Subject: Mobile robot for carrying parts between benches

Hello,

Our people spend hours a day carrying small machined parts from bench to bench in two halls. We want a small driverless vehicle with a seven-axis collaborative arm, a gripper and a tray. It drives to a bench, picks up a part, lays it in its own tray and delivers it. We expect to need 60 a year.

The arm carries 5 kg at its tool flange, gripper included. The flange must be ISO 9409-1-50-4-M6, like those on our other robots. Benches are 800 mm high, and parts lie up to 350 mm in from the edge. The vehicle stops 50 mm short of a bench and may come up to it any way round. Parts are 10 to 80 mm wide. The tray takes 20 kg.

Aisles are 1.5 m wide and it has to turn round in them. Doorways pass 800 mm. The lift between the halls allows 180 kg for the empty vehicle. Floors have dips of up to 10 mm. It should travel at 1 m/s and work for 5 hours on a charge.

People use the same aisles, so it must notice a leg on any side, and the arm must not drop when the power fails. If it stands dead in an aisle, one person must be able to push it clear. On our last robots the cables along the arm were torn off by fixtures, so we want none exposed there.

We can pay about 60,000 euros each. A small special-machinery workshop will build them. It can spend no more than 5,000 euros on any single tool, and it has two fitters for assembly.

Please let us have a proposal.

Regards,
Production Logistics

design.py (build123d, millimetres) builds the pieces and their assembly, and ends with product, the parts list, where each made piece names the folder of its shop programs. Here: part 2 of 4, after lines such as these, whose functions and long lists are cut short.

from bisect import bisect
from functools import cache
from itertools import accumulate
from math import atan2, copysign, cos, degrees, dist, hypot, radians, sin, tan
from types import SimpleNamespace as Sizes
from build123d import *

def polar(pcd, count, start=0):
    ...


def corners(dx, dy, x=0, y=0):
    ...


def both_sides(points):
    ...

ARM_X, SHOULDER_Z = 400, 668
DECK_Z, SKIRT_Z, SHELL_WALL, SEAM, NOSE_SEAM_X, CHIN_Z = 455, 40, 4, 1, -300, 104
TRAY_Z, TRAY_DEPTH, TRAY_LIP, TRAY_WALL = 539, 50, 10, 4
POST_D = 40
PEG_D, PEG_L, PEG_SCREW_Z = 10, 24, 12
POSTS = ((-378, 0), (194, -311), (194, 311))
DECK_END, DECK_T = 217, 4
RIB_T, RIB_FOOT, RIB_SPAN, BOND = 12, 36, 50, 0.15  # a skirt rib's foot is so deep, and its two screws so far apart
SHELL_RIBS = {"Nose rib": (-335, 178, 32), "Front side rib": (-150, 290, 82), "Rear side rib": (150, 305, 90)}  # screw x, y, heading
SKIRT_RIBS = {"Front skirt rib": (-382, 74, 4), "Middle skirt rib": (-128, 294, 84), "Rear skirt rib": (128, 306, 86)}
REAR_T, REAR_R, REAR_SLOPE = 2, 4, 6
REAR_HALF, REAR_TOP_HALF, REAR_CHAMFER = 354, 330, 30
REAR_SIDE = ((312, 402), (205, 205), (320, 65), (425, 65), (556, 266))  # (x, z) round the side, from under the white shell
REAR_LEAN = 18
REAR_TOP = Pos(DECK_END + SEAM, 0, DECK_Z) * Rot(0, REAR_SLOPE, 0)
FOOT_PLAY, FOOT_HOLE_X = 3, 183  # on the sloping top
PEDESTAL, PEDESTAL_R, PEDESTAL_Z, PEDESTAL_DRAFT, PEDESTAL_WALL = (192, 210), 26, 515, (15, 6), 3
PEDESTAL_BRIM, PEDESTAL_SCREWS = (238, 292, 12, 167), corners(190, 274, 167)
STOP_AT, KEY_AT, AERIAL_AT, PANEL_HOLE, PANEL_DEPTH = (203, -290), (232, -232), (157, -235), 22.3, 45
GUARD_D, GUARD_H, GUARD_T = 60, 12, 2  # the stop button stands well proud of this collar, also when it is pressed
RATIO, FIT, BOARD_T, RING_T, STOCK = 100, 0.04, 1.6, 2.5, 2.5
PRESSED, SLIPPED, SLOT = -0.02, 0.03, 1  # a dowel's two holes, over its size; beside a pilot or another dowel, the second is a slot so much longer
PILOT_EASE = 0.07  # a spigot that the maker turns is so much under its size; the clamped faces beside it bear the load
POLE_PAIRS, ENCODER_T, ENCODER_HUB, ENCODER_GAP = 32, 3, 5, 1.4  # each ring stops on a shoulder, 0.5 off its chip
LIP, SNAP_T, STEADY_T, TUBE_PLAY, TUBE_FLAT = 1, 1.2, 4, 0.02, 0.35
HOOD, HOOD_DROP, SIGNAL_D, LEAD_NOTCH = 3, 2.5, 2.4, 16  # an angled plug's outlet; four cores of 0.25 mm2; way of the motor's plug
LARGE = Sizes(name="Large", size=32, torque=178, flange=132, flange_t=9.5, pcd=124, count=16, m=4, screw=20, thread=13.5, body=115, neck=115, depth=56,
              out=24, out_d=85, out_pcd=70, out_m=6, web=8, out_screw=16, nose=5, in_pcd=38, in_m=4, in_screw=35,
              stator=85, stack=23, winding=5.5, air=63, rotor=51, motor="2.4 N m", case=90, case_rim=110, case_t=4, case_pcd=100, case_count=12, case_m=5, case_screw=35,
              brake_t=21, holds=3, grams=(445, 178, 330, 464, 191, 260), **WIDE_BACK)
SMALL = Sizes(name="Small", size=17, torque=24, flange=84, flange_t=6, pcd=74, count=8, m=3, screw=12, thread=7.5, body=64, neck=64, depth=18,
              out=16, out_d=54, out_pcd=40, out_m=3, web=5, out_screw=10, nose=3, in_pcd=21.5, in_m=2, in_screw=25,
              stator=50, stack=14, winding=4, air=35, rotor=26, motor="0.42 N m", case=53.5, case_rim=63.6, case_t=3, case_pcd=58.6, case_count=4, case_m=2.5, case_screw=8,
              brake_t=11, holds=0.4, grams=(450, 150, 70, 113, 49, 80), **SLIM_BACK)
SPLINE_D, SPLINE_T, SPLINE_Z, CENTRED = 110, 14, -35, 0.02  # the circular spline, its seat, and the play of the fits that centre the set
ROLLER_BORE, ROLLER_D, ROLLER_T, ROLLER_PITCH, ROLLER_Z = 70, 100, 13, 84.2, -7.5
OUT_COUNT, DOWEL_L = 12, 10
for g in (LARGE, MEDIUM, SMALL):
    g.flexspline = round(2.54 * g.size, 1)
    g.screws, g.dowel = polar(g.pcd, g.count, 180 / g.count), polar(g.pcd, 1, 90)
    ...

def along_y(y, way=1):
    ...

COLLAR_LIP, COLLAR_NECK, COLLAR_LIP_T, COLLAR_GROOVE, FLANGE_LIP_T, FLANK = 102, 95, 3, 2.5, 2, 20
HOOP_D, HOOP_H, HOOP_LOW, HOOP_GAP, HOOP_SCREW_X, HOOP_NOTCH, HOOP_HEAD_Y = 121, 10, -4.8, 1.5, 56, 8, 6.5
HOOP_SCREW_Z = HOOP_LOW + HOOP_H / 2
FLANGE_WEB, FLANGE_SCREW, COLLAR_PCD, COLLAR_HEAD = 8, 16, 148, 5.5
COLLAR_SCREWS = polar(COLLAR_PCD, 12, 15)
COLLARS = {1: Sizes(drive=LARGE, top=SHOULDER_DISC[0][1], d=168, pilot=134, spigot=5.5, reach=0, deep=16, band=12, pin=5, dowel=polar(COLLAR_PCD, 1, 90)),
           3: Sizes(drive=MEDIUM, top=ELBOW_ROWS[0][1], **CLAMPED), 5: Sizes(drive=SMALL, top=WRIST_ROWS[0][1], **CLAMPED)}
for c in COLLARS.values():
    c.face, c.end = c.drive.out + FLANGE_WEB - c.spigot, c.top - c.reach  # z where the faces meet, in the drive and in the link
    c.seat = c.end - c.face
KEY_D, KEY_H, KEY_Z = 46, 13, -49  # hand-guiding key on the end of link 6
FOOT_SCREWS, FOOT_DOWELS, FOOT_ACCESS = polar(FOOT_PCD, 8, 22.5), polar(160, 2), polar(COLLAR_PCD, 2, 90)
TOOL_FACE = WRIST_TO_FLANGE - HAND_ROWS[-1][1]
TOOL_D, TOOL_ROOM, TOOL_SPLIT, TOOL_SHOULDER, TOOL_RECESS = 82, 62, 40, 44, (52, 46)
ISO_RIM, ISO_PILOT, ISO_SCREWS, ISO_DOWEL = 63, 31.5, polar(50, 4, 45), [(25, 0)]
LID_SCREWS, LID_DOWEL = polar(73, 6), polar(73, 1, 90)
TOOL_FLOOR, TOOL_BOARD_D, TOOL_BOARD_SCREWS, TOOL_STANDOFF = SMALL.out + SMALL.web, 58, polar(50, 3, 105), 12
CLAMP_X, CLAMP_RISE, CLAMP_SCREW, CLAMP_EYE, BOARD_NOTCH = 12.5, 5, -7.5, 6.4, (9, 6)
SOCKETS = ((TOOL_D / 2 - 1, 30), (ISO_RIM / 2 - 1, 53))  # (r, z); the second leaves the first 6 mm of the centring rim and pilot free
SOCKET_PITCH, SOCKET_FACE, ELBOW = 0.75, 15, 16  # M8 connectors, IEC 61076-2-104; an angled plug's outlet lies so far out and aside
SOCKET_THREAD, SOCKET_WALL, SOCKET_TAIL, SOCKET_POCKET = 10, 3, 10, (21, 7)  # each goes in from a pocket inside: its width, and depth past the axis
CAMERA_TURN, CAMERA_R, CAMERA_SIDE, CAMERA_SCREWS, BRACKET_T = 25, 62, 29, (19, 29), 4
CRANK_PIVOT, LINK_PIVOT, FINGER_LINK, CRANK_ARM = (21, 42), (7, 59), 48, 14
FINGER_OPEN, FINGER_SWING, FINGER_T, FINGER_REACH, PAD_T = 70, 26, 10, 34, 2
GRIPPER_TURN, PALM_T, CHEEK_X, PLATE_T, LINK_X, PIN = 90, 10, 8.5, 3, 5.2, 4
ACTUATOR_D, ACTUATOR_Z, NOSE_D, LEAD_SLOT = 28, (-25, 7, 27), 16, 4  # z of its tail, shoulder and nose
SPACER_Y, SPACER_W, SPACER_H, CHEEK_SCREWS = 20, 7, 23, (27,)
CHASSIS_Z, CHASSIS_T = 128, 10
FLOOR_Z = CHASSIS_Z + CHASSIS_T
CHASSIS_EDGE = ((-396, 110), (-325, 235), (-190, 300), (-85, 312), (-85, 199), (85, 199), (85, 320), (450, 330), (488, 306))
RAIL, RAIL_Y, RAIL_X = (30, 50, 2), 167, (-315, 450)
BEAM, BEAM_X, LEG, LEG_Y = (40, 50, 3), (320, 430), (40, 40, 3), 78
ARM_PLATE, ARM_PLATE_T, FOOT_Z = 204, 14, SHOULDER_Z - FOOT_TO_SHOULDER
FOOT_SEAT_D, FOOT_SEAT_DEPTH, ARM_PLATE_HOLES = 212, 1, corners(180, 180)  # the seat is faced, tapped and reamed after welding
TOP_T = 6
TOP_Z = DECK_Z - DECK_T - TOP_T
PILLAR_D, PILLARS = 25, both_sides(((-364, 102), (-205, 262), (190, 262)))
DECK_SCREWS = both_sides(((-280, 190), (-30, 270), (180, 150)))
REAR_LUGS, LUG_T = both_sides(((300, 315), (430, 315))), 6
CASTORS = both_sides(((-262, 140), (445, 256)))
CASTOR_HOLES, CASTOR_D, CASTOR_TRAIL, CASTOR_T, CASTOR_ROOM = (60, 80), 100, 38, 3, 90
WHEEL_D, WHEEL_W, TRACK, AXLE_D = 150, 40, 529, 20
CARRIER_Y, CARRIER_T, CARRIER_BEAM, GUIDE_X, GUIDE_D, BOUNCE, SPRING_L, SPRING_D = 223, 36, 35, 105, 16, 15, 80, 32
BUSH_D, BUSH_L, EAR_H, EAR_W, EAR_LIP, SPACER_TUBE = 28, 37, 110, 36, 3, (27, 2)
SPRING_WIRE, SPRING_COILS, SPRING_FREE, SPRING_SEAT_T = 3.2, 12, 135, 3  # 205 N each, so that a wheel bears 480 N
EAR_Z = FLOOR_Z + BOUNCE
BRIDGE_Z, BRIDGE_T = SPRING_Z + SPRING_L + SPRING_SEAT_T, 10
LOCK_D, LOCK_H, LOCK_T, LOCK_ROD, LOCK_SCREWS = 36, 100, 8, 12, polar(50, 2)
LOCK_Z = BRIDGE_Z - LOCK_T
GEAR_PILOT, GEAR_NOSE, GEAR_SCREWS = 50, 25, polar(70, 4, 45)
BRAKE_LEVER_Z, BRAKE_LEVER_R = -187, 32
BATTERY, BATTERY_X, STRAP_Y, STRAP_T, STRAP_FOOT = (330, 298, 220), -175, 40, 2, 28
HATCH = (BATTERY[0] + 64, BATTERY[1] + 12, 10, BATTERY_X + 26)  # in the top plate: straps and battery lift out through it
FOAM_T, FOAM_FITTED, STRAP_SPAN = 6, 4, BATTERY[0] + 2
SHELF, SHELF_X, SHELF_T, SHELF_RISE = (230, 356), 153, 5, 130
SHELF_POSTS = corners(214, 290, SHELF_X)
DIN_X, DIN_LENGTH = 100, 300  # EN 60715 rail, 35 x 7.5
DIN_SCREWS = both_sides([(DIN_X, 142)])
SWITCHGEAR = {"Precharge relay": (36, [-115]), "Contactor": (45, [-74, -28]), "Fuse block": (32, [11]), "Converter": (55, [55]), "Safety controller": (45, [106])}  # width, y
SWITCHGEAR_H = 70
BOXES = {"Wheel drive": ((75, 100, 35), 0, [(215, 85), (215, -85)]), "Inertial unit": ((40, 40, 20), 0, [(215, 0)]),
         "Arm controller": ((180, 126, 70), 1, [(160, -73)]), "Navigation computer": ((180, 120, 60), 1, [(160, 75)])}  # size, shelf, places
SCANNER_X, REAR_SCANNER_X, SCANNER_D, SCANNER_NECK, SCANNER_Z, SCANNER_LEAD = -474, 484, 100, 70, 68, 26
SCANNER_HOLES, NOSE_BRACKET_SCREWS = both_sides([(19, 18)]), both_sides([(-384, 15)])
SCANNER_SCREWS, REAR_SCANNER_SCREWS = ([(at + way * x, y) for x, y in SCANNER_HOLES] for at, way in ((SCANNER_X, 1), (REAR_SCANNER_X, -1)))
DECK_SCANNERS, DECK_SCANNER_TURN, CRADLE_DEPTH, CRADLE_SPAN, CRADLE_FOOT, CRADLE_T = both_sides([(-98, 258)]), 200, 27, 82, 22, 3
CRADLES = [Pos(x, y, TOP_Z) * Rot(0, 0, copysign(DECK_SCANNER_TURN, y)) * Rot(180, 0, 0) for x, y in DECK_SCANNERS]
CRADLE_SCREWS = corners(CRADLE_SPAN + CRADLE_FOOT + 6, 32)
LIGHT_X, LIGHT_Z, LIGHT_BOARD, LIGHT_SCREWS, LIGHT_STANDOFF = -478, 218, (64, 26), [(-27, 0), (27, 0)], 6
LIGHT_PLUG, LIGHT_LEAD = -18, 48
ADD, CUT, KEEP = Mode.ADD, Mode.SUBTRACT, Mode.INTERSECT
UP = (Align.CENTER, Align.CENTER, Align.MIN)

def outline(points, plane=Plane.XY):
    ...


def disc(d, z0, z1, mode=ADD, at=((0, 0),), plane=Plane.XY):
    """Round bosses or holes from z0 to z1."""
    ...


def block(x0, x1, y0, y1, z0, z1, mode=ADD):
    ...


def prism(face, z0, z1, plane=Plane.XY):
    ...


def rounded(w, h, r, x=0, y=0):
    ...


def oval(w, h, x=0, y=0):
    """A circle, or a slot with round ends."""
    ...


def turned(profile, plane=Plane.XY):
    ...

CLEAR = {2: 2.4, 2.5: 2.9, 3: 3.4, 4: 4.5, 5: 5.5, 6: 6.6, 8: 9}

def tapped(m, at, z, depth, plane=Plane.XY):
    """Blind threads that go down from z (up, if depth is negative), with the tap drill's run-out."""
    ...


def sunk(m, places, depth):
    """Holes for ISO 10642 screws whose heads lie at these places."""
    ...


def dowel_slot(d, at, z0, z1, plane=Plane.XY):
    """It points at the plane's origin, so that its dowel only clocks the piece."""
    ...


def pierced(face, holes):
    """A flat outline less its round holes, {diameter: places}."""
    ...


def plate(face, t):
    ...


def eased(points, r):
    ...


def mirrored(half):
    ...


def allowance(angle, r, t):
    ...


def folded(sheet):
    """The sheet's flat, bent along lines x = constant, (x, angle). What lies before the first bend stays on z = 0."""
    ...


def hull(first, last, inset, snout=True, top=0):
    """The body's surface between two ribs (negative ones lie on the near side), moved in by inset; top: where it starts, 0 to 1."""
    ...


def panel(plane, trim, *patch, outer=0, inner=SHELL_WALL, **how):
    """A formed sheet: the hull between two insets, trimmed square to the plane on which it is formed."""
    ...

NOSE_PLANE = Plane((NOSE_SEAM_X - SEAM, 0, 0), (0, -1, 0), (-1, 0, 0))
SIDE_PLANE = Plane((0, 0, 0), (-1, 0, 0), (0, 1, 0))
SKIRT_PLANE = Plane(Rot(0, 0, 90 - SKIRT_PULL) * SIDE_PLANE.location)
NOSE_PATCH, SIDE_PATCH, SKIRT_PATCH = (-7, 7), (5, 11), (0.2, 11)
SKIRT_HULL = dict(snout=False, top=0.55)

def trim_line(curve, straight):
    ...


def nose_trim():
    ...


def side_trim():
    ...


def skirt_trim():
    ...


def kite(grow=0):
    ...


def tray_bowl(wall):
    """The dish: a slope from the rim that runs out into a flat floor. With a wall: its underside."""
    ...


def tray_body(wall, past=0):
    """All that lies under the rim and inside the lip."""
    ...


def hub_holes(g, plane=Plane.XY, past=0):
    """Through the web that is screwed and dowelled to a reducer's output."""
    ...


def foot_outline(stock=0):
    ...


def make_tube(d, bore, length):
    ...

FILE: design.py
def make_roller_ring(outer):
    seat, track, middle = ROLLER_D if outer else ROLLER_BORE, ROLLER_PITCH + 0.08 * outer, ROLLER_T / 2
    with BuildPart() as ring:
        add(turned([(seat, 0, 0.6), (track, 0), (track, middle - 3.5), (track + 7, middle), (track, middle + 3.5), (track, ROLLER_T), (seat, ROLLER_T, 0.6)]))
    return ring.part


def make_shaft_seal(shaft, d, width):
    """Its open side, which faces the grease, lies on z = 0."""
    section = ((1, 0), (1, 0.9), (0.93, 1), (0.22, 1), (0.2, 0.72), (0, 0.28), (0.2, 0.05), (0.36, 0.05), (0.36, 0.72), (0.72, 0.72), (0.72, 0))
    with BuildPart() as seal:
        add(turned([(shaft + (d - shaft) * u, width * v) for u, v in section]))
    return seal.part


def make_wave_generator(g):
    """The cam with its flexible bearing, on a hollow hub. The rotor shaft holds it endwise."""
    low, hub = SPLINE_Z - SPLINE_T + 0.5 if g is LARGE else 3 - g.depth, g.rotor + 4
    high, cam_d = low + round(0.4 * g.size), g.flexspline - 1.8
    neck = [(hub, low)] if g is LARGE else [(g.rotor, low), (g.rotor, -g.depth - 0.4), (hub, -g.depth - 0.4)]
    with BuildPart() as cam:
        add(turned([(g.bore, high), (cam_d, high), (cam_d, low), *neck, (hub, g.rotor_z, 0.8), (g.rotor, g.rotor_z), (g.rotor, g.rotor_z + 2), (g.bore, g.rotor_z + 2)]))
        disc(g.in_m, g.rotor_z + 2, g.rotor_z + 10, CUT, polar(g.in_pcd, 4, 45))
    return cam.part


def make_stator(g):
    low, high, outer, inner = g.stack_z, g.stack_z + g.stack, g.stator - 4.5, g.air + 2.5
    with BuildPart() as stator:
        add(turned([(g.air, low), (inner, low), (inner, low - g.winding, 1), (outer, low - g.winding, 1), (outer, low), (g.stator, low),
                    (g.stator, high), (outer, high), (outer, high + g.winding, 1), (inner, high + g.winding, 1), (inner, high), (g.air, high)]))
    return stator.part


def rotor_shaft_section(g):
    drum, shoulder = g.stack_z - 2, g.back_z + g.race_t
    return [(g.bore, g.rotor_z + 2), (g.rotor - FIT, g.rotor_z + 2, 0.3), (g.rotor - FIT, drum, 0.3), (g.journal + 2.4, drum), (g.journal + 2.4, shoulder),
            (g.journal + 0.01, shoulder), (g.journal + 0.01, g.back_z), (g.journal - 0.03, g.back_z - 0.5), (g.journal - 0.03, g.tail_z, 0.3), (g.bore, g.tail_z)]


def snap_groove(g):
    """Diameter, and z of both flanks."""
    return g.groove, g.back_z - SNAP_T - 0.05, g.back_z


def make_rotor_shaft(g):
    with BuildPart() as shaft:
        add(turned(rotor_shaft_section(g)))
        d, low, high = snap_groove(g)
        add(turned([(d, low), (g.race, low), (g.race, high), (d, high)]), mode=CUT)
        disc(CLEAR[g.in_m], g.stack_z - 2, g.rotor_z + 2, CUT, polar(g.in_pcd, 4, 45))
        for side in (-1, 1):  # flats drive the brake disc
            block(side * g.flats / 2, side * g.journal, -10, 10, g.tail_z, g.flats_z, CUT)
    return shaft.part


def motor_case_section(g):
    """The bearing's outer ring lies between a lip and the brake."""
    lip = [(g.race, g.floor_z - LIP), (g.race - 2.5, g.floor_z - LIP), (g.race - 2.5, g.floor_z)]
    return [(g.stator + 0.05, -g.depth, 0.5), (g.case_rim, -g.depth, 0.3), (g.case_rim, -g.depth - g.case_t), (g.case, -g.depth - g.case_t), (g.case, g.back_z, 0.5),
            (g.race, g.back_z, 0.3), *lip, (g.stator - 2.5, g.floor_z), (g.stator - 2.5, g.stack_z), (g.stator + 0.05, g.stack_z)]


def lead_notch(g):
    return rounded(LEAD_NOTCH, 22, 3.5, 0, g.lead_r + 7)


def make_motor_case(g):
    with BuildPart() as case:
        add(turned(motor_case_section(g)))
        disc(CLEAR[g.case_m], -g.depth - g.case_t, -g.depth, CUT, g.case_screws)
        disc(g.board_m, g.back_z, g.floor_z, CUT, polar(g.board_pcd, 3, 30))
        add(prism(lead_notch(g), g.back_z, g.floor_z + 0.5), mode=CUT)
    return case.part


def make_bearing_ring(bore, d, t, outer):
    seat, play = (d, 0.06) if outer else (bore, 0)
    track = bore + 0.32 * (d - bore) + play
    with BuildPart() as ring:
        add(turned([(seat, 0, 0.3), (track, 0), (track, t / 3 - play), (track + 2, t / 3 - play), (track + 2, t / 1.5 + play), (track, t / 1.5 + play), (track, t), (seat, t, 0.3)]))
    return ring.part


def make_snap_ring(g):
    with BuildPart() as ring:
        add(make_tube(g.groove + 3, g.groove, SNAP_T))
        block(-1, 1, 0, g.race, 0, SNAP_T, CUT)
    return ring.part


def make_brake(g):
    back = g.back_z - g.brake_t
    with BuildPart() as brake:
        disc(g.brake, back, g.back_z)
        with Locations((0, 0, g.back_z - 1)), PolarLocations(g.board_pcd / 2 - 3, 3, 30):
            Box(13, 9, 2)
        disc(CLEAR[g.board_m], back, g.back_z, CUT, polar(g.board_pcd, 3, 30))
        disc(g.journal + 6, back, g.back_z, CUT)
        disc(g.brake - 5, back + 2.7, back + 5.3, CUT)
    return brake.part


def make_brake_disc(g):
    back = g.back_z - g.brake_t
    with BuildPart() as rotor:
        disc(g.brake - 6, back + 3, back + 5)
        disc(g.journal + 5, back + 3, g.flats_z)
        disc(g.journal + 3.5, back + 3, back + 4, CUT)
        add(prism(oval(g.journal + 0.03, g.journal + 0.03) & rounded(g.flats + 0.06, 40, 1), back, g.flats_z), mode=CUT)
    return rotor.part


def make_motor_encoder(g):
    """Its hub is bonded on the shaft's tail, and holds the steady bearing of the cable tube against it."""
    top = LIP + STEADY_T + 3.3
    with BuildPart() as ring:
        disc(g.encoder, 0, ENCODER_T)
        disc(g.journal + 3, 0, top)
        for d, z in (g.tube + 2.4, 0), (g.steady_d, LIP), (g.journal, LIP + STEADY_T):
            disc(d, z, top, CUT)
    return ring.part


def make_output_encoder(g):
    """Its nose stops on the steady bearing. A set screw on the tube's flat brings it back to within a third of a motor turn,
    so that the motor's ring gives the joint's zero again after a change of board."""
    with BuildPart() as ring:
        disc(g.encoder, 0, ENCODER_HUB)
        disc(g.tube + 1.5, 0, g.steady_z - g.end_z)
        disc(g.tube, 0, g.steady_z - g.end_z, CUT)
        disc(3, 0, g.encoder, CUT, [(0, ENCODER_HUB / 2)], Plane.YZ)
    return ring.part


def make_cable_tube(g):
    with BuildPart() as tube:
        add(make_tube(g.tube - TUBE_PLAY, g.way, g.out - 3 - g.end_z))
        block(g.tube / 2 - TUBE_FLAT, g.tube, -g.tube, g.tube, 0, ENCODER_HUB, CUT)
    return tube.part


def make_drive_board(g):
    return plate(pierced(oval(g.board, g.board), {g.tube + 2.6: [(0, 0)], g.board_m + 0.2: polar(g.board_pcd, 3, -30)}), BOARD_T)


def make_connector(size, hood=0):
    w, length, h = size
    with BuildPart() as pair:
        extrude(rounded(w, length, 1), h / 2)
        add(prism(rounded(w + hood - 0.6, length - 0.6, 1, hood / 2 + 0.3 * bool(hood)), h / 2, h))
        block(0, w / 2 + 0.8, -1.5, 1.5, h / 4, h / 2)  # key and latch
    return pair.part


def make_terminal(size):
    return plate(rounded(*size[:2], 1), size[2])


def flank(d, face=0):
    """A point on the cone under a flange's lip."""
    return d, face - FLANGE_LIP_T - (COLLAR_LIP - d) / 2 * tan(radians(FLANK))


def output_flange_section(c):
    g, seat, spigot = c.drive, c.d - 2 * RING_T, c.pilot - PILOT_EASE
    top = g.out + FLANGE_WEB
    if c.reach:
        rim = [(COLLAR_NECK, g.out - 2, 0.5), flank(COLLAR_NECK, c.face), flank(COLLAR_LIP, c.face), (COLLAR_LIP, c.face)]
    else:
        rim = [(g.neck + 2, g.out - 2), (g.neck + 2, g.rim_z), (seat, g.rim_z, 0.5), (seat, c.face, 0.5)]
    return [(g.passage, g.out), (g.out_d + FIT, g.out), (g.out_d + FIT, g.out - 2, 0.4), *rim, (spigot, c.face), (spigot, top, 0.5), (g.passage, top, 1)]


def make_output_flange(n):
    c, g = COLLARS[n], COLLARS[n].drive
    with BuildPart() as flange:
        add(turned(output_flange_section(c)))
        hub_holes(g, past=FLANGE_WEB - g.web)
        disc(c.pin + PRESSED, g.rim_z, c.face, CUT, c.dowel)
        if not c.reach:
            disc(CLEAR[5], g.rim_z, c.face, CUT, COLLAR_SCREWS)
            disc(9.5, g.rim_z, g.rim_z + COLLAR_HEAD, CUT, COLLAR_SCREWS)
    return flange.part


def clamp_groove():
    """From the lower lip's tip round to the upper one's."""
    bore, root = COLLAR_NECK + 1, COLLAR_LIP + 1
    return [flank(bore), flank(root), (root, COLLAR_LIP_T), (bore, COLLAR_LIP_T)]


def clamp_section():
    bore, top = COLLAR_NECK + 1, HOOP_LOW + HOOP_H
    return [(bore, top), (HOOP_D, top, 0.3), (HOOP_D, HOOP_LOW, 0.3), (bore, HOOP_LOW)]


def make_clamp_half():
    with BuildPart() as half:
        add(turned(clamp_section() + clamp_groove()))
        block(-HOOP_D, HOOP_D, -HOOP_D, HOOP_GAP / 2, -HOOP_H, HOOP_H, CUT)
        disc(CLEAR[4], 0, HOOP_HEAD_Y, CUT, [(HOOP_SCREW_Z, HOOP_SCREW_X)], along_y(0))
        add(prism(oval(HOOP_NOTCH, 2 * HOOP_NOTCH, HOOP_SCREW_Z, HOOP_SCREW_X + HOOP_NOTCH / 2), HOOP_HEAD_Y, HOOP_D / 2, along_y(0)), mode=CUT)
        tapped(4, [(HOOP_SCREW_Z, -HOOP_SCREW_X)], HOOP_GAP / 2, -10, along_y(0))
    return half.part


# ---- Tool end
def socket_plane(r, z):
    return Plane((0, -r, z), (1, 0, 0), (0, -1, 0))


def socket_pocket(r):
    return rounded(SOCKET_POCKET[0], 20, 3.5, 0, 10 + SOCKET_WALL - r)


def socket_seat(r, z, way):
    """The pocket is open at one end of the piece, so that the socket goes in with its lead and plug."""
    add(prism(socket_pocket(r), z - way * SOCKET_POCKET[1], z + way * 20), mode=CUT)
    disc(SOCKET_FACE, 0, 2, CUT, plane=socket_plane(r, z))
    disc(SOCKET_THREAD + 0.2, -SOCKET_WALL - 1, 0, CUT, plane=socket_plane(r, z))


def tool_housing_section():
    g = SMALL
    return [(g.passage, g.out), (g.out_d + FIT, g.out), (g.out_d + FIT, g.out - 2, 0.4), (g.neck + 2, g.out - 2), (g.neck + 2, g.rim_z), (82, g.rim_z),
            (82, g.flange_t + 0.5), (88, g.flange_t + 0.5, 0.5), (88, 19, 1.5), (TOOL_D, 19), (TOOL_D, TOOL_SPLIT, 0.5), (TOOL_ROOM, TOOL_SPLIT, 0.5),
            (TOOL_ROOM, TOOL_FLOOR), (g.passage, TOOL_FLOOR, 0.5)]


def tool_flange_section():
    return [(ISO_PILOT, TOOL_RECESS[1]), TOOL_RECESS, (TOOL_RECESS[0], TOOL_SPLIT - 2), (TOOL_ROOM - 2 * FIT, TOOL_SPLIT - 2, 0.4), (TOOL_ROOM - 2 * FIT, TOOL_SPLIT), (TOOL_D, TOOL_SPLIT, 0.5),
            (TOOL_D, TOOL_SHOULDER, 0.5), (ISO_RIM, TOOL_SHOULDER), (ISO_RIM, TOOL_FACE, 0.5), (ISO_PILOT, TOOL_FACE, 0.5)]


def make_tool_housing():
    with BuildPart() as housing:
        add(turned(tool_housing_section()))
        hub_holes(SMALL)
        disc(2.5, SMALL.out, TOOL_FLOOR, CUT, [*TOOL_BOARD_SCREWS, (CLAMP_X, CLAMP_SCREW)])
        tapped(3, LID_SCREWS, TOOL_SPLIT, 9.5)
        disc(3 + PRESSED, TOOL_SHOULDER - DOWEL_L - 2, TOOL_SPLIT, CUT, LID_DOWEL)
        socket_seat(*SOCKETS[0], 1)
    return housing.part


def make_tool_flange():
    with BuildPart() as flange:
        add(turned(tool_flange_section()))
        disc(CLEAR[3], TOOL_SPLIT, TOOL_SHOULDER, CUT, LID_SCREWS)
        dowel_slot(3, LID_DOWEL, TOOL_SPLIT, TOOL_SHOULDER)
        tapped(6, ISO_SCREWS, TOOL_FACE, 10)
        disc(6.01, TOOL_FACE - 8, TOOL_FACE, CUT, ISO_DOWEL)  # 6 H7
        socket_seat(*SOCKETS[1], -1)
    return flange.part


def make_tool_socket():
    d, seat = SOCKET_THREAD, -SOCKET_WALL
    with BuildPart() as socket:
        add(turned([(0, -SOCKET_TAIL), (d, -SOCKET_TAIL), (d, seat - 2), (13, seat - 2), (13, seat), (d, seat), (d, 5, 0.4), (8, 5), (8, 1), (0, 1)]))
    return socket.part


def make_socket_nut():
    with BuildPart() as nut:
        with BuildSketch():
            RegularPolygon(6, 6, major_radius=False)
            Circle(SOCKET_THREAD / 2, mode=CUT)
        extrude(amount=2.5)
    return nut.part


def make_tool_plug():
    with BuildPart() as plug:
        add(turned([(0, 1), (8, 1, 0.5), (8, 5.5), (9.6, 5.5), (9.6, 11), (8.6, 11), (8.6, ELBOW + 4.5, 1), (0, ELBOW + 4.5)]))
        disc(6.5, 0, ELBOW, at=[(0, ELBOW)], plane=Plane.YZ)
    return plug.part


def make_lead_clamp():
    with BuildPart() as clamp:
        extrude(oval(5, 5 - CLAMP_SCREW, 0, CLAMP_SCREW / 2), 1.5)
        block(-2.5, 2.5, -1.5, 1.5, 0, CLAMP_RISE)
        add(prism(oval(CLAMP_EYE + 2.4, SIGNAL_D + 2.4, 0, CLAMP_RISE), -2.5, 2.5, Plane.YZ))
        add(prism(oval(CLAMP_EYE, SIGNAL_D, 0, CLAMP_RISE), -2.5, 2.5, Plane.YZ), mode=CUT)
        disc(CLEAR[2.5], 0, 1.5, CUT, [(0, CLAMP_SCREW)])
    return clamp.part


def camera_bracket_sheet():
    t = r = BRACKET_T
    zone, start = allowance(90, r, t), CAMERA_R - r - t
    holes = [(start + zone + TOOL_SHOULDER - r - z, 0) for z in CAMERA_SCREWS]
    blank = oval(TOOL_D, TOOL_D).fuse(rounded(holes[0][0] + 6, 26, 4, holes[0][0] / 2 + 3)).clean().face()
    notch = Rot(0, 0, -CAMERA_TURN) * rounded(SOCKET_FACE + 1, 12, 2, 0, -SOCKETS[1][0])  # passes the gripper's socket
    flat = pierced(blank - notch, {ISO_RIM + 1: [(0, 0)], CLEAR[3]: holes + polar(2 * LID_SCREWS[0][0], len(LID_SCREWS), -CAMERA_TURN)})
    return Sizes(flat=flat, t=t, r=r, bends=[(start + zone / 2, -90)], place=Plane.XY.offset(TOOL_SHOULDER))


def make_camera_bracket():
    return folded(camera_bracket_sheet())


def make_tool_board():
    notch = rounded(BOARD_NOTCH[0], 2 * BOARD_NOTCH[1], 2, 0, -TOOL_BOARD_D / 2)  # for the lead of the camera's socket
    return plate(pierced(oval(TOOL_BOARD_D, TOOL_BOARD_D) - notch, {2.7: TOOL_BOARD_SCREWS}), BOARD_T)


def make_guiding_key():
    with BuildPart() as key:
        add(turned([(0, 0), (KEY_D, 0), (KEY_D, KEY_H, 2), (0, KEY_H)]))
    return key.part


def make_camera():
    x = CAMERA_R + CAMERA_SIDE / 2
    with BuildPart() as camera:
        add(prism(rounded(CAMERA_SIDE, CAMERA_SIDE, 3, x), 15, 47))
        add(Pos(x, 0) * turned([(0, 47), (25.4, 47), (25.4, 51), (29, 51), (29, 66), (33, 66), (33, 75, 1), (26, 75), (22, 72), (0, 72)]))  # C-mount lens
        disc(3, CAMERA_R, CAMERA_R + 6, CUT, [(0, z) for z in CAMERA_SCREWS], Plane.YZ)
    return camera.part


# ---- Gripper. Its flat pieces are drawn with x for the gripper's y, and y for its z.
CRANK_PIN = (-CRANK_ARM * cos(radians(FINGER_OPEN / 2)), -CRANK_ARM * sin(radians(FINGER_OPEN / 2)))
KNUCKLE = (CRANK_PIVOT[0] - LINK_PIVOT[0], CRANK_PIVOT[1] - LINK_PIVOT[1])
TIGHT, RUNNING = PIN - 0.02, PIN + 0.04
ACTUATOR_SCREWS, SPACER_SCREWS = corners(10, 21), corners(9, 2 * SPACER_Y)


def yoke_z(swing):
    return CRANK_PIVOT[1] + CRANK_ARM * sin(radians(swing - FINGER_OPEN / 2))


def palm_section():
    return [(ACTUATOR_D + 0.1, -4, 0.3), (ISO_PILOT - FIT, -4, 0.5), (ISO_PILOT - FIT, 0), (ISO_RIM + 1, 0, 0.5), (ISO_RIM + 1, PALM_T, 0.5), (NOSE_D + 0.5, PALM_T, 0.4),
            (NOSE_D + 0.5, ACTUATOR_Z[1]), (ACTUATOR_D + 0.1, ACTUATOR_Z[1])]


def make_palm():
    with BuildPart() as palm:
        add(turned(palm_section()))
        disc(CLEAR[6], 0, PALM_T, CUT, ISO_SCREWS)
        disc(10.5, 4, PALM_T, CUT, ISO_SCREWS)
        disc(6 + PRESSED, 0, PALM_T, CUT, ISO_DOWEL, Plane.XY.rotated((0, 0, -GRIPPER_TURN)))
        disc(CLEAR[2.5], ACTUATOR_Z[1], PALM_T, CUT, ACTUATOR_SCREWS)
        block(-ISO_RIM, 0, -LEAD_SLOT / 2, LEAD_SLOT / 2, -4, LEAD_SLOT, CUT)  # the actuator's lead leaves here
        sunk(3, [Pos(x, y, 0) * Rot(180, 0, 0) for x, y in SPACER_SCREWS], PALM_T)
    return palm.part


def make_gripper_side():
    with BuildPart() as side:
        Box(2 * CHEEK_X, SPACER_W, SPACER_H, align=UP)
        tapped(3, [(x, 0) for x, y in SPACER_SCREWS if y > 0], 0, -7)
        disc(3, -CHEEK_X, CHEEK_X, CUT, [(0, z - PALM_T) for z in CHEEK_SCREWS], Plane.YZ)
    return side.part


def make_cheek():
    half = [(24.5, PALM_T), (24.5, 34), (28, 43), (12, 65)]
    pairs = lambda points: [(side * y, z) for y, z in points for side in (-1, 1)]
    blank = eased([*half, *[(-y, z) for y, z in half[::-1]]], 3)
    with BuildPart() as cheek:
        add(plate(pierced(blank, {TIGHT: pairs([CRANK_PIVOT, LINK_PIVOT])}), PLATE_T))
        sunk(3, [Pos(y, z, PLATE_T) for y, z in pairs([(SPACER_Y, z) for z in CHEEK_SCREWS])], PLATE_T)
    return cheek.part


def make_finger_link(crank=False):
    with BuildPart() as link:
        with BuildSketch():
            SlotCenterPoint((0, FINGER_LINK / 2), (0, 0), 8)
            if crank:
                SlotCenterPoint((CRANK_PIN[0] / 2, CRANK_PIN[1] / 2), (0, 0), 8)
                Circle(5.5)
        extrude(amount=PLATE_T)
        disc(RUNNING, 0, PLATE_T, CUT)
        disc(TIGHT, 0, PLATE_T, CUT, [(0, FINGER_LINK), *[CRANK_PIN] * crank])
    return link.part


def make_finger():
    """The origin is the pin of the inner link."""
    face, (ky, kz) = PAD_T - LINK_PIVOT[0], KNUCKLE
    blank = eased([(face, -3), (ky - 2, kz - 6), (ky + 6, kz - 3), (ky + 5, kz + 4), (4, 7), (1, FINGER_REACH), (face, FINGER_REACH)], 2)
    return plate(pierced(blank, {RUNNING: [(0, 0), KNUCKLE]}), FINGER_T)


def make_pad():
    return plate(rounded(FINGER_T + 4, FINGER_REACH - 6, 2), PAD_T)


def make_yoke():
    with BuildPart() as yoke:
        extrude(rounded(26, 12, 1), FINGER_T)
        for side in (-1, 1):
            add(prism(oval(20, RUNNING + 0.02, side * 14.5), 0, FINGER_T), mode=CUT)
        disc(4, -6, 6, CUT, [(0, FINGER_T / 2)], Plane.XZ)
    return yoke.part


def make_actuator():
    """Motor, gearhead and controller fill the wide part; the screw runs in the nose."""
    tail, shoulder, nose = ACTUATOR_Z
    with BuildPart() as case:
        add(turned([(0, tail), (ACTUATOR_D, tail, 1), (ACTUATOR_D, shoulder, 0.3), (NOSE_D, shoulder), (NOSE_D, nose, 0.5), (0, nose)]))
        disc(2.5, shoulder - 6, shoulder, CUT, ACTUATOR_SCREWS)
        disc(8.1, shoulder - 3, nose, CUT)
    return case.part


def make_actuator_rod():
    with BuildPart() as rod:
        disc(8, -29, -6)
        disc(4, -6, 5)
    return rod.part


# ---- Shells: vacuum-formed ABS
def handed(part, near):
    """The far side's piece, or its mirror image for the near side."""
    with BuildPart() as piece:
        add(part)
        if near:
            mirror(about=Plane.XZ, mode=Mode.REPLACE)
    return piece.part


def make_nose_shell():
    return panel(NOSE_PLANE, nose_trim() - kite(), *NOSE_PATCH)


@cache
def make_side_shell(near=False):
    return handed(make_side_shell(), True) if near else panel(SIDE_PLANE, side_trim(), *SIDE_PATCH)


@cache
def make_skirt(near=False):
    return handed(make_skirt(), True) if near else panel(SKIRT_PLANE, skirt_trim(), *SKIRT_PATCH, **SKIRT_HULL)


def make_lens():
    with BuildPart() as lens:
        add(panel(NOSE_PLANE, kite(-0.4), -3, 3, inner=SHELL_WALL + 1))
        add(panel(NOSE_PLANE, kite(6) - kite(-4), -3, 3, outer=SHELL_WALL + BOND, inner=SHELL_WALL + 2.5))  # bonding flange
    return lens.part


def rib_place(x, y, heading, side=1):
    """A rib's x points at the shell, and its y up."""
    return Pos(x, side * y, 0) * Rot(0, 0, side * (180 - heading)) * Rot(90, 0, 0) * Pos(0, 0, -RIB_T / 2)


def pilot(y, way):
    """Hole for a 4.8 tapping screw in a rib's end."""
    add(turned([(0, 0), (3.6, 0), (3.6, 18), (0, 19.1)], Plane((0, y, RIB_T / 2), z_dir=(0, way, 0))), mode=CUT)

def make_rib(name):
    """A flat stiffener that is bonded into a shell and screwed to the frame through its ends."""
    if name in SKIRT_RIBS:
        place, wall, low, high = rib_place(*SKIRT_RIBS[name]), hull(*SKIRT_PATCH, SHELL_WALL, **SKIRT_HULL), SKIRT_Z + 8, CHIN_Z - 6
    else:
        place, wall, high = rib_place(*SHELL_RIBS[name]), hull(*(NOSE_PATCH if "Nose" in name else SIDE_PATCH), SHELL_WALL), TOP_Z
        low = FLOOR_Z + {"N": 10, "F": 20, "R": 75}[name[0]]
    count, edge = round((high - low) / 6), []
    for z in (low + (high - low) * k / count for k in range(count + 1)):
        rays = [Axis((place * Pos(0, z, t)).position, Plane(place).x_dir) for t in (0, RIB_T)]
        edge.append((min((p - ray.position).length for ray in rays for p, _ in wall.find_intersection_points(ray)) - BOND, z))
    with BuildPart() as rib:
        if name in SKIRT_RIBS:
            back = [(14, CHASSIS_Z), (-10 - RIB_SPAN, CHASSIS_Z), (-10 - RIB_SPAN, CHASSIS_Z - RIB_FOOT), (7, CHASSIS_Z - RIB_FOOT), (max(7, edge[0][0] - 14), low)]
            extrude(trim_line(edge, back), RIB_T, dir=(0, 0, 1))
            disc(CLEAR[5], -CHASSIS_Z, RIB_FOOT - CHASSIS_Z, CUT, [(0, RIB_T / 2), (-RIB_SPAN, RIB_T / 2)], Plane.XZ)
        else:
            waist = max(x for x, _ in edge) - 30 if "side" in name else 25
            back = [(-10, high), (-10, high - 30), (min(waist, 15), high - 60), (waist, FLOOR_Z + 90), (-10, FLOOR_Z + 30), (-10, FLOOR_Z), (30, FLOOR_Z)]
            extrude(trim_line(edge, back), RIB_T, dir=(0, 0, 1))
            pilot(high, -1)
            pilot(FLOOR_Z, 1)
    return rib.part


@cache
def deck_edge(inset):
    """The shells' upper edge, moved in by inset, as far back as the rear housing."""
    wall = hull(-0.4, 11, 0)
    rays = [Axis((DECK_END - 50 * k, 0, DECK_Z), (0, 1, 0)) for k in range(6)] + [Axis((-85, 0, DECK_Z), (-sin(radians(a)), cos(radians(a)), 0)) for a in range(0, 91, 9)]
    half = [(p - Vector(n.X, n.Y, 0).normalized() * copysign(inset, n.dot(ray.direction))) for ray in rays for p, n in wall.find_intersection_points(ray)[:1]]
    points = [(p.X, p.Y) for p in half] + [(p.X, -p.Y) for p in half[-2::-1]]
    return trim_line(points, [])


def rib_screws(ribs):
    steps = (0, RIB_SPAN) if ribs is SKIRT_RIBS else (0,)
    return both_sides([(x + step * cos(radians(heading)), y - step * sin(radians(heading))) for x, y, heading in ribs.values() for step in steps])


def make_deck_cover():
    with BuildPart() as deck:
        add(plate(pierced(deck_edge(SHELL_WALL + SEAM), {POST_D - 9: POSTS, 10.5: rib_screws(SHELL_RIBS), SCANNER_D + 2: DECK_SCANNERS}), DECK_T))
        sunk(4, [Pos(x, y, DECK_T) for x, y in DECK_SCREWS], DECK_T)
    return deck.part


def make_tray():
    with BuildPart() as tray:
        add(tray_body(0))
        add(tray_body(TRAY_WALL, 1), mode=CUT)
        add(tray_bowl(TRAY_WALL).split(Plane.XY.offset(TRAY_Z - 1), Keep.BOTTOM))
        add(tray_bowl(0), mode=CUT)
    return tray.part


def post_section():
    top = TRAY_Z - TRAY_WALL - DECK_Z
    return [(0, -DECK_T), (POST_D - 10, -DECK_T, 0.5), (POST_D - 10, 0.2), (POST_D, 0.2, 0.5), (POST_D, top, 1), (0, top)]


def make_tray_post():
    with BuildPart() as post:
        add(turned(post_section()))
        add(turned([(0, 0), (PEG_D + 0.5, 0), (PEG_D + 0.5, PEG_L + 6), (0, PEG_L + 9.2)], Plane.XY.offset(-DECK_T)), mode=CUT)
        disc(5, 0, POST_D / 2, CUT, [(0, PEG_SCREW_Z)], Plane.YZ)
    return post.part


def rear_housing_sheet():
    """One sheet over the top and down both sides. In the flat, x runs across the vehicle and y forward."""
    t, r, run = REAR_T, REAR_R, REAR_HALF - REAR_TOP_HALF
    angles = [degrees(atan2(REAR_CHAMFER, run)), degrees(atan2(run, REAR_CHAMFER))]
    backs, zones = [(r + t) * tan(radians(a / 2)) for a in angles], [allowance(a, r, t) for a in angles]
    first = REAR_TOP_HALF - backs[0]
    second = first + zones[0] + hypot(run, REAR_CHAMFER) - sum(backs)
    zero = second + zones[1] - REAR_CHAMFER - backs[1]
    side = [((p := Plane(REAR_TOP).to_local_coords(Vector(x, 0, z))).X, -p.Z) for x, z in REAR_SIDE]
    end = lambda drop: side[-1][0] - (side[-1][1] - drop) * tan(radians(REAR_LEAN + REAR_SLOPE))
    half = [(first + zones[0], 0), (second, side[0][0]), *[(zero + drop, x) for x, drop in side], (second + zones[1], end(REAR_CHAMFER)),
            (second, end(REAR_CHAMFER)), (first + zones[0], end(1))]
    blank = outline([(u, -x) for u, x in half] + [(-u, -x) for u, x in half[::-1]])
    blank -= Pos(0, -FOOT_HOLE_X) * Rot(0, 0, 90) * foot_outline(FOOT_PLAY)
    holes = {PANEL_HOLE: [STOP_AT, KEY_AT, AERIAL_AT], 4.1: PEDESTAL_SCREWS}
    lines = [(first + zones[0] / 2, -angles[0]), (second + zones[1] / 2, -angles[1])]
    return Sizes(flat=pierced(blank, {d: [(y, -x) for x, y in at] for d, at in holes.items()}), t=t, r=r, bends=sorted(lines + [(-u, a) for u, a in lines]),
                 place=Plane((0, t - REAR_HALF, zero), (0, 0, 1), (0, -1, 0)))


# The back panel stands 2 inside the housing's edge, and ends above the chassis. Its two faces have x upward from the knee, and z inward.
KNEE = Vector(REAR_SIDE[-1][0] - 2, 0, REAR_SIDE[-1][1])
BACK_UNDERCUT = degrees(atan2(REAR_SIDE[-1][0] - REAR_SIDE[-2][0], REAR_SIDE[-1][1] - REAR_SIDE[-2][1]))
BACK_LOW, BACK_HIGH = (Pos(KNEE) * Rot(0, lean - 90, 0) for lean in (BACK_UNDERCUT, -REAR_LEAN))
# Its units are screwed on from outside: (face, place, window, depth behind it).
BACK_UNITS = {"Charging block": (BACK_LOW, (-110, 0), (22, 80), 10), "Navigation camera": (BACK_HIGH, (45, 0), (22, 80), 10),
              "Main breaker": (BACK_HIGH, (44, -190), (38, 64), 50)}
BACK_SCREWS, BACK_GRIP, RELEASE_AT, FREEWHEEL_AT = both_sides([(0, 50)]), 6, (44, 190), both_sides([(44, 100)])


def back_panel_sheet():
    t, r, angle = REAR_T, REAR_R, BACK_UNDERCUT + REAR_LEAN
    saved = (r + t) * tan(radians(angle / 2)) - allowance(angle, r, t) / 2
    up = lambda drop: (-Plane(REAR_TOP).to_local_coords(KNEE).Z - drop) / cos(radians(REAR_LEAN + REAR_SLOPE)) - 2 * saved
    wide = REAR_HALF - t - 0.05
    blank = eased(mirrored([(CASTOR_ROOM - dist(*REAR_SIDE[-2:]), wide), (up(REAR_CHAMFER + 0.8), wide), (up(t + 0.1), REAR_TOP_HALF - 1)]), r + 1)
    flat = lambda x, y: (x - 2 * saved * (x > 0), y)
    vents = [oval(60, 6, 105, side * (150 + 14 * k)) for k in range(8) for side in (-1, 1)]
    blank = blank.cut(*vents, *[rounded(*window, 2, *flat(*at)) for _, at, window, _ in BACK_UNITS.values()])
    holes = {4: [flat(x, y + v) for _, (x, y), _, _ in BACK_UNITS.values() for _, v in BACK_SCREWS], PANEL_HOLE: [flat(*at) for at in (RELEASE_AT, *FREEWHEEL_AT)]}
    return Sizes(flat=pierced(blank, holes), t=t, r=r, bends=[(-saved, angle)], place=Plane.XY)


def make_rear_housing():
    return folded(rear_housing_sheet())


def make_back_panel():
    return folded(back_panel_sheet())


def make_rear_lug():
    reach = REAR_HALF - REAR_T - REAR_LUGS[0][1]
    return plate(pierced(eased([(-15, -12), (15, -12), (15, reach), (-15, reach)], 1), {5: [(0, 0)]}), LUG_T)


def pedestal_body(wall):
    """In the frame of the housing's sloping top; its own top is level."""
    (lean, rear), wires = (tan(radians(a)) for a in PEDESTAL_DRAFT), []
    for drop in (wall, 110):
        grow, back = (drop * slope - wall * hypot(1, slope) for slope in (lean, rear))
        wires.append(Pos(ARM_X - 8 + (back - grow) / 2, 0, PEDESTAL_Z - drop) * rounded(PEDESTAL[0] + grow + back, PEDESTAL[1] + 2 * grow, PEDESTAL_R + grow).outer_wire())
    body = Solid.make_loft(wires, ruled=True)
    return REAR_TOP.inverse() * body.fillet(8 - wall, body.faces().sort_by(Axis.Z)[-1].edges())


PEDESTAL_HOLE = (146, 146, Plane(REAR_TOP).to_local_coords(Vector(ARM_X, 0, PEDESTAL_Z)).X)


def make_pedestal_cover(near=False):
    with BuildPart() as cover:
        add(pedestal_body(0))
        split(bisect_by=Plane.XY)
        extrude(rounded(*PEDESTAL_BRIM), PEDESTAL_WALL)
        add(pedestal_body(PEDESTAL_WALL), mode=CUT)
        add(prism(oval(*PEDESTAL_HOLE), 0, 150), mode=CUT)
        disc(CLEAR[5], 0, PEDESTAL_WALL, CUT, PEDESTAL_SCREWS)
        split(bisect_by=SIDE_PLANE.offset(SEAM / 4))
    return handed(cover.part, near)


# ---- Frame
STRAP_SCREWS = corners(STRAP_SPAN + STRAP_FOOT + 6, 2 * STRAP_Y, BATTERY_X)
GUIDES = corners(2 * GUIDE_X, 2 * CARRIER_Y)


def make_chassis_plate():
    blank = eased(mirrored(CHASSIS_EDGE), 8).cut(rounded(270, 170, 20, BATTERY_X), rounded(240, 260, 20, SHELF_X), rounded(56, 220, 20, 375))
    holes = {8: [p for at in CASTORS for p in corners(*CASTOR_HOLES, *at)], CLEAR[8]: PILLARS + GUIDES, 5: STRAP_SCREWS + NOSE_BRACKET_SCREWS + rib_screws(SKIRT_RIBS),
             CLEAR[5]: rib_screws(SHELL_RIBS) + REAR_LUGS + REAR_SCANNER_SCREWS, 12: [(REAR_SCANNER_X - SCANNER_LEAD, 0)]}
    return plate(pierced(blank, holes), CHASSIS_T)


TUBES = {"Frame rail": (RAIL, RAIL_X[1] - RAIL_X[0]), "Cross beam": (BEAM, 2 * RAIL_Y - RAIL[0]), "Pedestal leg": (LEG, FOOT_Z - ARM_PLATE_T - FLOOR_Z - BEAM[1])}


def make_box_tube(name):
    (w, h, wall), length = TUBES[name]
    return plate(rounded(w, h, 2 * wall) - rounded(w - 2 * wall, h - 2 * wall, wall), length)


def make_arm_plate():
    holes = {LARGE.body: [(0, 0)], 8: FOOT_SCREWS, 8 + PRESSED: FOOT_DOWELS, CLEAR[6]: ARM_PLATE_HOLES}
    with BuildPart() as top:
        add(plate(pierced(rounded(ARM_PLATE, ARM_PLATE, 6), holes), ARM_PLATE_T + FOOT_SEAT_DEPTH))
        disc(FOOT_SEAT_D, ARM_PLATE_T, ARM_PLATE_T + FOOT_SEAT_DEPTH, CUT)
    return top.part


def make_top_plate():
    blank = deck_edge(SHELL_WALL + 4).cut(rounded(*HATCH), *[rounded(70, 215, 30, 120, side * 122.5) for side in (-1, 1)])
    with BuildPart() as top:
        add(plate(pierced(blank, {5: POSTS, 4: DECK_SCREWS, CLEAR[5]: rib_screws(SHELL_RIBS), 12: STRAP_SCREWS[:2], SCANNER_NECK + 2: DECK_SCANNERS}), TOP_T))
        for cradle in CRADLES:
            disc(4, 0, -TOP_T, CUT, CRADLE_SCREWS, Plane(Pos(0, 0, -TOP_Z) * cradle))
        sunk(6, [Pos(x, y, TOP_T) for x, y in PILLARS], TOP_T)
    return top.part


def make_pillar():
    with BuildPart() as pillar:
        disc(PILLAR_D, 0, TOP_Z - FLOOR_Z)
        tapped(8, [(0, 0)], 0, -18)
        tapped(6, [(0, 0)], TOP_Z - FLOOR_Z, 16)
    return pillar.part


def box_screws(size, x=0, y=0):
    return corners(size[0] + 12, size[1] - 16, x, y)


def make_shelf(level):
    screws = [p for size, shelf, places in BOXES.values() if shelf == level for at in places for p in box_screws(size, *at)]
    return plate(pierced(rounded(*SHELF, 6, SHELF_X), {4: screws + DIN_SCREWS * (1 - level), CLEAR[5] if level else 5: SHELF_POSTS}), SHELF_T)


def hat_sheet(span, height, foot, width, t, screw_d, rows, holes):
    """A hat with this room under it. rows: y of the screws in each foot. holes: in its crown, {diameter: places}."""
    zone, upright = allowance(90, t, t), height - 3 * t
    lines = [x - zone / 2 for x in accumulate(leg + zone for leg in (foot - 2 * t, upright, span - 2 * t, upright))]
    length, hole = lines[0] + lines[-1], foot / 2 - 3
    blank = pierced(rounded(length, width, 3, length / 2), {screw_d: [(x, y) for x in (hole, length - hole) for y in rows],
                                                            **{d: [(length / 2 + x, y) for x, y in at] for d, at in holes.items()}})
    return Sizes(flat=blank, t=t, r=t, bends=list(zip(lines, (90, -90, -90, 90))), place=Plane((-span / 2 - foot, 0, 0), (1, 0, 0), (0, 0, 1)))


def battery_strap_sheet():
    return hat_sheet(STRAP_SPAN, BATTERY[2] + FOAM_FITTED, STRAP_FOOT, 30, STRAP_T, CLEAR[5] + 0.3, [0], {})


def scanner_cradle_sheet():
    return hat_sheet(CRADLE_SPAN, CRADLE_DEPTH, CRADLE_FOOT, 52, CRADLE_T, CLEAR[4], [y for _, y in CRADLE_SCREWS[:2]], {CLEAR[5]: SCANNER_HOLES, 12: [(SCANNER_LEAD, 0)]})


def nose_bracket_sheet():
    """Carries the scanner under its tongue and the light board on its upright. Its x points forward."""
    t = r = BRACKET_T
    zone, start, root = allowance(90, r, t), -LIGHT_X - r - t, -NOSE_BRACKET_SCREWS[0][0] - 10
    light = start + zone + LIGHT_Z - FLOOR_Z - r - t
    holes = {CLEAR[5]: [(-x, y) for x, y in NOSE_BRACKET_SCREWS + SCANNER_SCREWS], 2.5: [(light + x, y) for x, y in LIGHT_SCREWS], 12: [(-SCANNER_X - SCANNER_LEAD, 0)],
             9: [(light - LIGHT_LEAD, 0)]}
    return Sizes(flat=pierced(rounded(light + 36 - root, 52, 4, (light + 36 + root) / 2), holes), t=t, r=r, bends=[(start + zone / 2, 90)], place=Plane.XY)


def make_battery_strap():
    return folded(battery_strap_sheet())


def make_scanner_cradle():
    return folded(scanner_cradle_sheet())


def make_battery_pad():
    return plate(rounded(BATTERY[0] - 30, 28, 3), FOAM_T)


def make_nose_bracket():
    return folded(nose_bracket_sheet())


def make_light_board():
    return plate(pierced(rounded(*LIGHT_BOARD, 2), {2.7: LIGHT_SCREWS}), BOARD_T)


# ---- Running gear. A drive's z is its axle, pointing out from the carrier's inner face, and its y is up.
def carrier_outline():
    low, inner, outer = EAR_Z - WHEEL_D / 2, GUIDE_X - EAR_W / 2, GUIDE_X + EAR_W / 2
    half = [(39, -32), (39, low - 27), (66, low), (outer, low), (outer, low + EAR_H), (inner, low + EAR_H), (inner, low + CARRIER_BEAM)]
    face = outline([*half, *[(-x, y) for x, y in half[::-1]]])
    return face.fillet_2d(9, [v for v in face.vertices() if abs(v.X) < GUIDE_X and v.Y < low + EAR_H - 1])


def make_wheel_carrier():
    low, ears = WHEEL_D / 2 - EAR_Z, [(side * GUIDE_X, CARRIER_T / 2) for side in (-1, 1)]
    with BuildPart() as carrier:
        extrude(carrier_outline(), CARRIER_T, dir=(0, 0, 1))
        disc(GEAR_PILOT + FIT, 0, CARRIER_T, CUT)
        disc(CLEAR[5], 0, CARRIER_T, CUT, GEAR_SCREWS)
        disc(GUIDE_D + 4, low - EAR_H, low, CUT, ears, Plane.XZ)
        disc(BUSH_D, low - EAR_H, low - EAR_LIP, CUT, ears, Plane.XZ)
        tapped(8, [(0, CARRIER_T / 2)], low - CARRIER_BEAM, -16, Plane.XZ)
    return carrier.part


def make_ball_bush():
    with BuildPart() as bush:
        add(turned([(GUIDE_D + FIT, 0), (BUSH_D, 0, 0.8), (BUSH_D, BUSH_L, 0.8), (GUIDE_D + FIT, BUSH_L)]))
    return bush.part


def make_bush_spacer():
    d, wall = SPACER_TUBE
    return make_tube(d, d - 2 * wall, EAR_H - EAR_LIP - 2 * BUSH_L)


def spring_seat_section():
    """The lower seat holds the bushes in their ear. The two seats of a spring meet at the end of the wheel's lift."""
    top, sleeve = SPRING_SEAT_T + (SPRING_L - BOUNCE) / 2, SPRING_D - 2 * SPRING_WIRE - 1.6
    return [(GUIDE_D + 0.5, 0, 0.3), (EAR_W, 0, 0.3), (EAR_W, SPRING_SEAT_T), (sleeve, SPRING_SEAT_T), (sleeve, top, 0.5), (GUIDE_D + 0.5, top, 0.3)]


def make_spring_seat():
    with BuildPart() as seat:
        add(turned(spring_seat_section()))
    return seat.part


def make_guide():
    with BuildPart() as guide:
        add(turned([(0, 0), (GUIDE_D, 0, 0.5), (GUIDE_D, BRIDGE_Z - FLOOR_Z, 0.5), (0, BRIDGE_Z - FLOOR_Z)]))
        tapped(8, [(0, 0)], 0, -18)
        tapped(8, [(0, 0)], BRIDGE_Z - FLOOR_Z, 18)
    return guide.part


def make_axle_washer():
    return make_tube(32, CLEAR[6], 3)


def make_guide_bridge():
    end, middle = (GUIDE_X + EAR_W / 2, EAR_W / 2), (LOCK_D, LOCK_D / 2 + BRIDGE_T)
    blank = eased(mirrored([(-end[0], end[1]), (-middle[0], middle[1]), middle, end]), 8)
    return plate(pierced(blank, {CLEAR[8]: [(-GUIDE_X, 0), (GUIDE_X, 0)], LOCK_D: [(0, 0)], CLEAR[6]: LOCK_SCREWS}), BRIDGE_T)


def make_suspension_lock():
    """A cylinder whose two oil rooms are joined by a valve. Without current it is shut, and the wheel is rigid in the frame."""
    with BuildPart() as case:
        add(prism(pierced(rounded(LOCK_D + 28, LOCK_D, 6), {6: LOCK_SCREWS}), 0, LOCK_T))
        add(turned([(0, LOCK_T), (LOCK_D - 1, LOCK_T), (LOCK_D - 1, LOCK_H - 30, 2), (26, LOCK_H - 30), (26, LOCK_H, 2), (0, LOCK_H)]))
        disc(LOCK_ROD + 0.1, 0, 4 * BOUNCE, CUT)
    return case.part


def make_suspension_lock_rod():
    with BuildPart() as rod:
        disc(LOCK_ROD, 0, LOCK_Z - EAR_Z - CARRIER_BEAM + 2.5 * BOUNCE)
        disc(8, -14, 0)
    return rod.part


HUB_Z = (TRACK - WHEEL_W + CARRIER_T) / 2 - CARRIER_Y


def make_gear_motor():
    with BuildPart() as motor:
        add(prism(rounded(60, 60, 4), -72, 0))
        add(prism(rounded(60, 60, 10), -175, -72))
        disc(54, -200, -175)
        block(-10, 10, 20, BRAKE_LEVER_R + 5, BRAKE_LEVER_Z - 7, BRAKE_LEVER_Z + 7)  # the brake's hand release, with the seat of its cable
        disc(GEAR_PILOT, 0, GEAR_NOSE)
        disc(AXLE_D + 5.2, -10, GEAR_NOSE, CUT)
        disc(5, -12, 0, CUT, GEAR_SCREWS)
    return motor.part


def make_gear_motor_shaft():
    with BuildPart() as shaft:
        add(turned([(0, -9.8), (AXLE_D + 5, -9.8), (AXLE_D + 5, HUB_Z), (AXLE_D, HUB_Z), (AXLE_D, HUB_Z + 29.5, 0.5), (0, HUB_Z + 29.5)]))
        block(-3, 3, 6, AXLE_D / 2 + 2.5, HUB_Z + 3, HUB_Z + 26)  # key DIN 6885, 6 x 6
        disc(6, HUB_Z + 14, HUB_Z + 30, CUT)
    return shaft.part


def make_drive_wheel():
    with BuildPart() as wheel:
        add(turned([(AXLE_D + 0.02, 0), (44, 0), (48, 12), (112, 12), (116, 0), (WHEEL_D, 0, 3), (WHEEL_D, WHEEL_W, 3), (116, WHEEL_W), (112, 22), (48, 22),
                    (44, 30), (AXLE_D + 0.02, 30)]))
        block(-3.01, 3.01, 0, AXLE_D / 2 + 2.8, 0, 30, CUT)
    return wheel.part


def make_castor_plate():
    with BuildPart() as top:
        add(prism(pierced(rounded(85, 100, 8), {CLEAR[8]: corners(*CASTOR_HOLES)}), CHASSIS_Z - CASTOR_T, CHASSIS_Z))
        disc(64, CHASSIS_Z - 8, CHASSIS_Z - CASTOR_T)
        disc(16, CHASSIS_Z - 16, CHASSIS_Z - 8)
        disc(26, CHASSIS_Z - 18.5, CHASSIS_Z - 15.7)
    return top.part


def make_castor_fork():
    x, z = CASTOR_TRAIL, CASTOR_D / 2
    with BuildPart() as fork:
        disc(64, CHASSIS_Z - 15.5, CHASSIS_Z - 8.2)
        for y in (-24.5, 22):
            add(prism(outline([(-24, CHASSIS_Z - 13), (x - 14, z - 10), (x + 12, z - 10), (x + 12, z + 14), (24, CHASSIS_Z - 13)]), y, y + 2.5, Plane.XZ))
        disc(10, -26, 26, at=[(x, z)], plane=Plane.XZ)
        disc(16.2, CHASSIS_Z - 16, CHASSIS_Z, CUT)
    return fork.part


def make_castor_wheel():
    with BuildPart() as wheel:
        add(turned([(10.2, -21.8), (30, -21.8), (34, -8), (76, -8), (80, -16), (CASTOR_D, -16, 4), (CASTOR_D, 16, 4), (80, 16), (76, 8), (34, 8), (30, 21.8), (10.2, 21.8)]))
    return wheel.part


# ---- Bought electrics
BATTERY_POLES = [(BATTERY[0] / 2 - 30, y) for y in (-115, -85)]


def make_battery():
    with BuildPart() as battery:
        Box(*BATTERY, align=UP)
        fillet(battery.edges().filter_by(Axis.Y), 5)
        disc(16, BATTERY[2], BATTERY[2] + 12, at=BATTERY_POLES)
        handle = rounded(120, 60, 10, 0, BATTERY[2]) - rounded(104, 44, 4, 0, BATTERY[2])
        for y in (-120, 100):
            add(prism(handle, y, y + 20, Plane.XZ))
    return battery.part


def make_control_box(name):
    size = BOXES[name][0]
    with BuildPart() as case:
        add(prism(pierced(rounded(size[0] + 24, size[1], 3), {CLEAR[4]: box_screws(size)}), 0, 3))
        add(prism(rounded(*size[:2], 3), 3, size[2]))
        with Locations((0, 0, size[2])), GridLocations(1, 10, 1, size[1] // 10 - 1):
            Box(size[0] - 20, 5, 8, mode=CUT)
    return case.part


def make_din_rail():
    half = [(13.5, 0), (13.5, 6.5), (17.5, 6.5), (17.5, 7.5), (12.5, 7.5), (12.5, 1)]
    with BuildPart() as rail:
        add(prism(outline([*half, *[(-x, z) for x, z in half[::-1]]]), -DIN_LENGTH / 2, DIN_LENGTH / 2, Plane.XZ))
        disc(CLEAR[4], 0, 1, CUT, [(0, y) for _, y in DIN_SCREWS])
    return rail.part


def make_switchgear(name):
    half = [(17.5, 7.5), (17.5, 6.5), (16.8, 6.5), (17.5, 3), (40, 3), (40, 48), (23, 48), (23, SWITCHGEAR_H)]
    with BuildPart() as module:
        extrude(outline([*half, *[(-x, z) for x, z in half[::-1]]], Plane.XZ), SWITCHGEAR[name][0] / 2, both=True)
    return module.part


def make_scanner():
    with BuildPart() as scanner:
        disc(SCANNER_D, SCANNER_Z, CHIN_Z - 2)
        fillet(scanner.edges().sort_by(Axis.Z)[0], 20)
        disc(SCANNER_NECK, CHIN_Z - 2, FLOOR_Z)
        disc(5, FLOOR_Z - 9, FLOOR_Z, CUT, SCANNER_HOLES)
    return scanner.part


PANEL_HEADS = {"Stop button": [(22, GUARD_T), (30, GUARD_T), (30, 6), (22, 6), (22, 11), (40, 11, 1), (40, 21, 3), (24, 25), (0, 26)],
               "Key switch": [(30, 0), (30, 9, 1.5), (19, 9), (19, 16, 1), (0, 16)],
               "Aerial": [(34, 0), (34, 14), (31, 18), (23, 20), (0, 20)],  # stays under the deck scanners' beams
               "Release button": [(30, 0), (30, 10, 1), (25, 10), (25, 6), (0, 6)],
               "Brake release knob": [(30, 0), (30, 3), (10, 3), (10, 18), (32, 20, 1), (32, 26, 2), (0, 26)]}


def make_panel_unit(name):
    with BuildPart() as unit:
        add(turned([(0, -PANEL_DEPTH), (20, -PANEL_DEPTH), (20, -12), (22, -12), (22, 0), *PANEL_HEADS[name]]))
    return unit.part


def make_stop_collar():
    with BuildPart() as collar:
        add(turned([(PANEL_HOLE, 0), (GUARD_D, 0), (GUARD_D - 4, GUARD_H, 1), (GUARD_D - 12, GUARD_H, 1), (GUARD_D - 14, GUARD_T), (PANEL_HOLE, GUARD_T)]))
    return collar.part


def make_back_unit(name):
    _, _, (w, length), depth = BACK_UNITS[name]
    with BuildPart() as unit:
        add(prism(rounded(w + 12, 116, 6), -BACK_GRIP if "breaker" in name else -12, 0))
        add(prism(rounded(w - 1, length - 1, 2), 0, depth))
        disc(CLEAR[4], -BACK_GRIP, 0, CUT, BACK_SCREWS)
        disc(8, -12, -BACK_GRIP, CUT, BACK_SCREWS)
        if "block" in name:
            block(-9, 9, -4, 4, -13, -12)  # the pilot contact lies lower, so that it closes last and opens first
        for y in (-25, 25):
            if "block" in name:
                block(-9, 9, y - 16, y + 16, -14, -12)
            elif "camera" in name:
                disc(14, -12, -10, CUT, [(0, y)])
            else:  # the lever, between two lugs for a padlock
                block(4, 10, 0, y / 2, -15, -BACK_GRIP)
                block(-8, 8, y - 1.5, y + 1.5, -15, -BACK_GRIP)
                disc(5, -y - 2, -y + 2, CUT, [(0, -10.5)], Plane.XZ)
    return unit.part


# ---- Standard parts
WASHER_T = 1
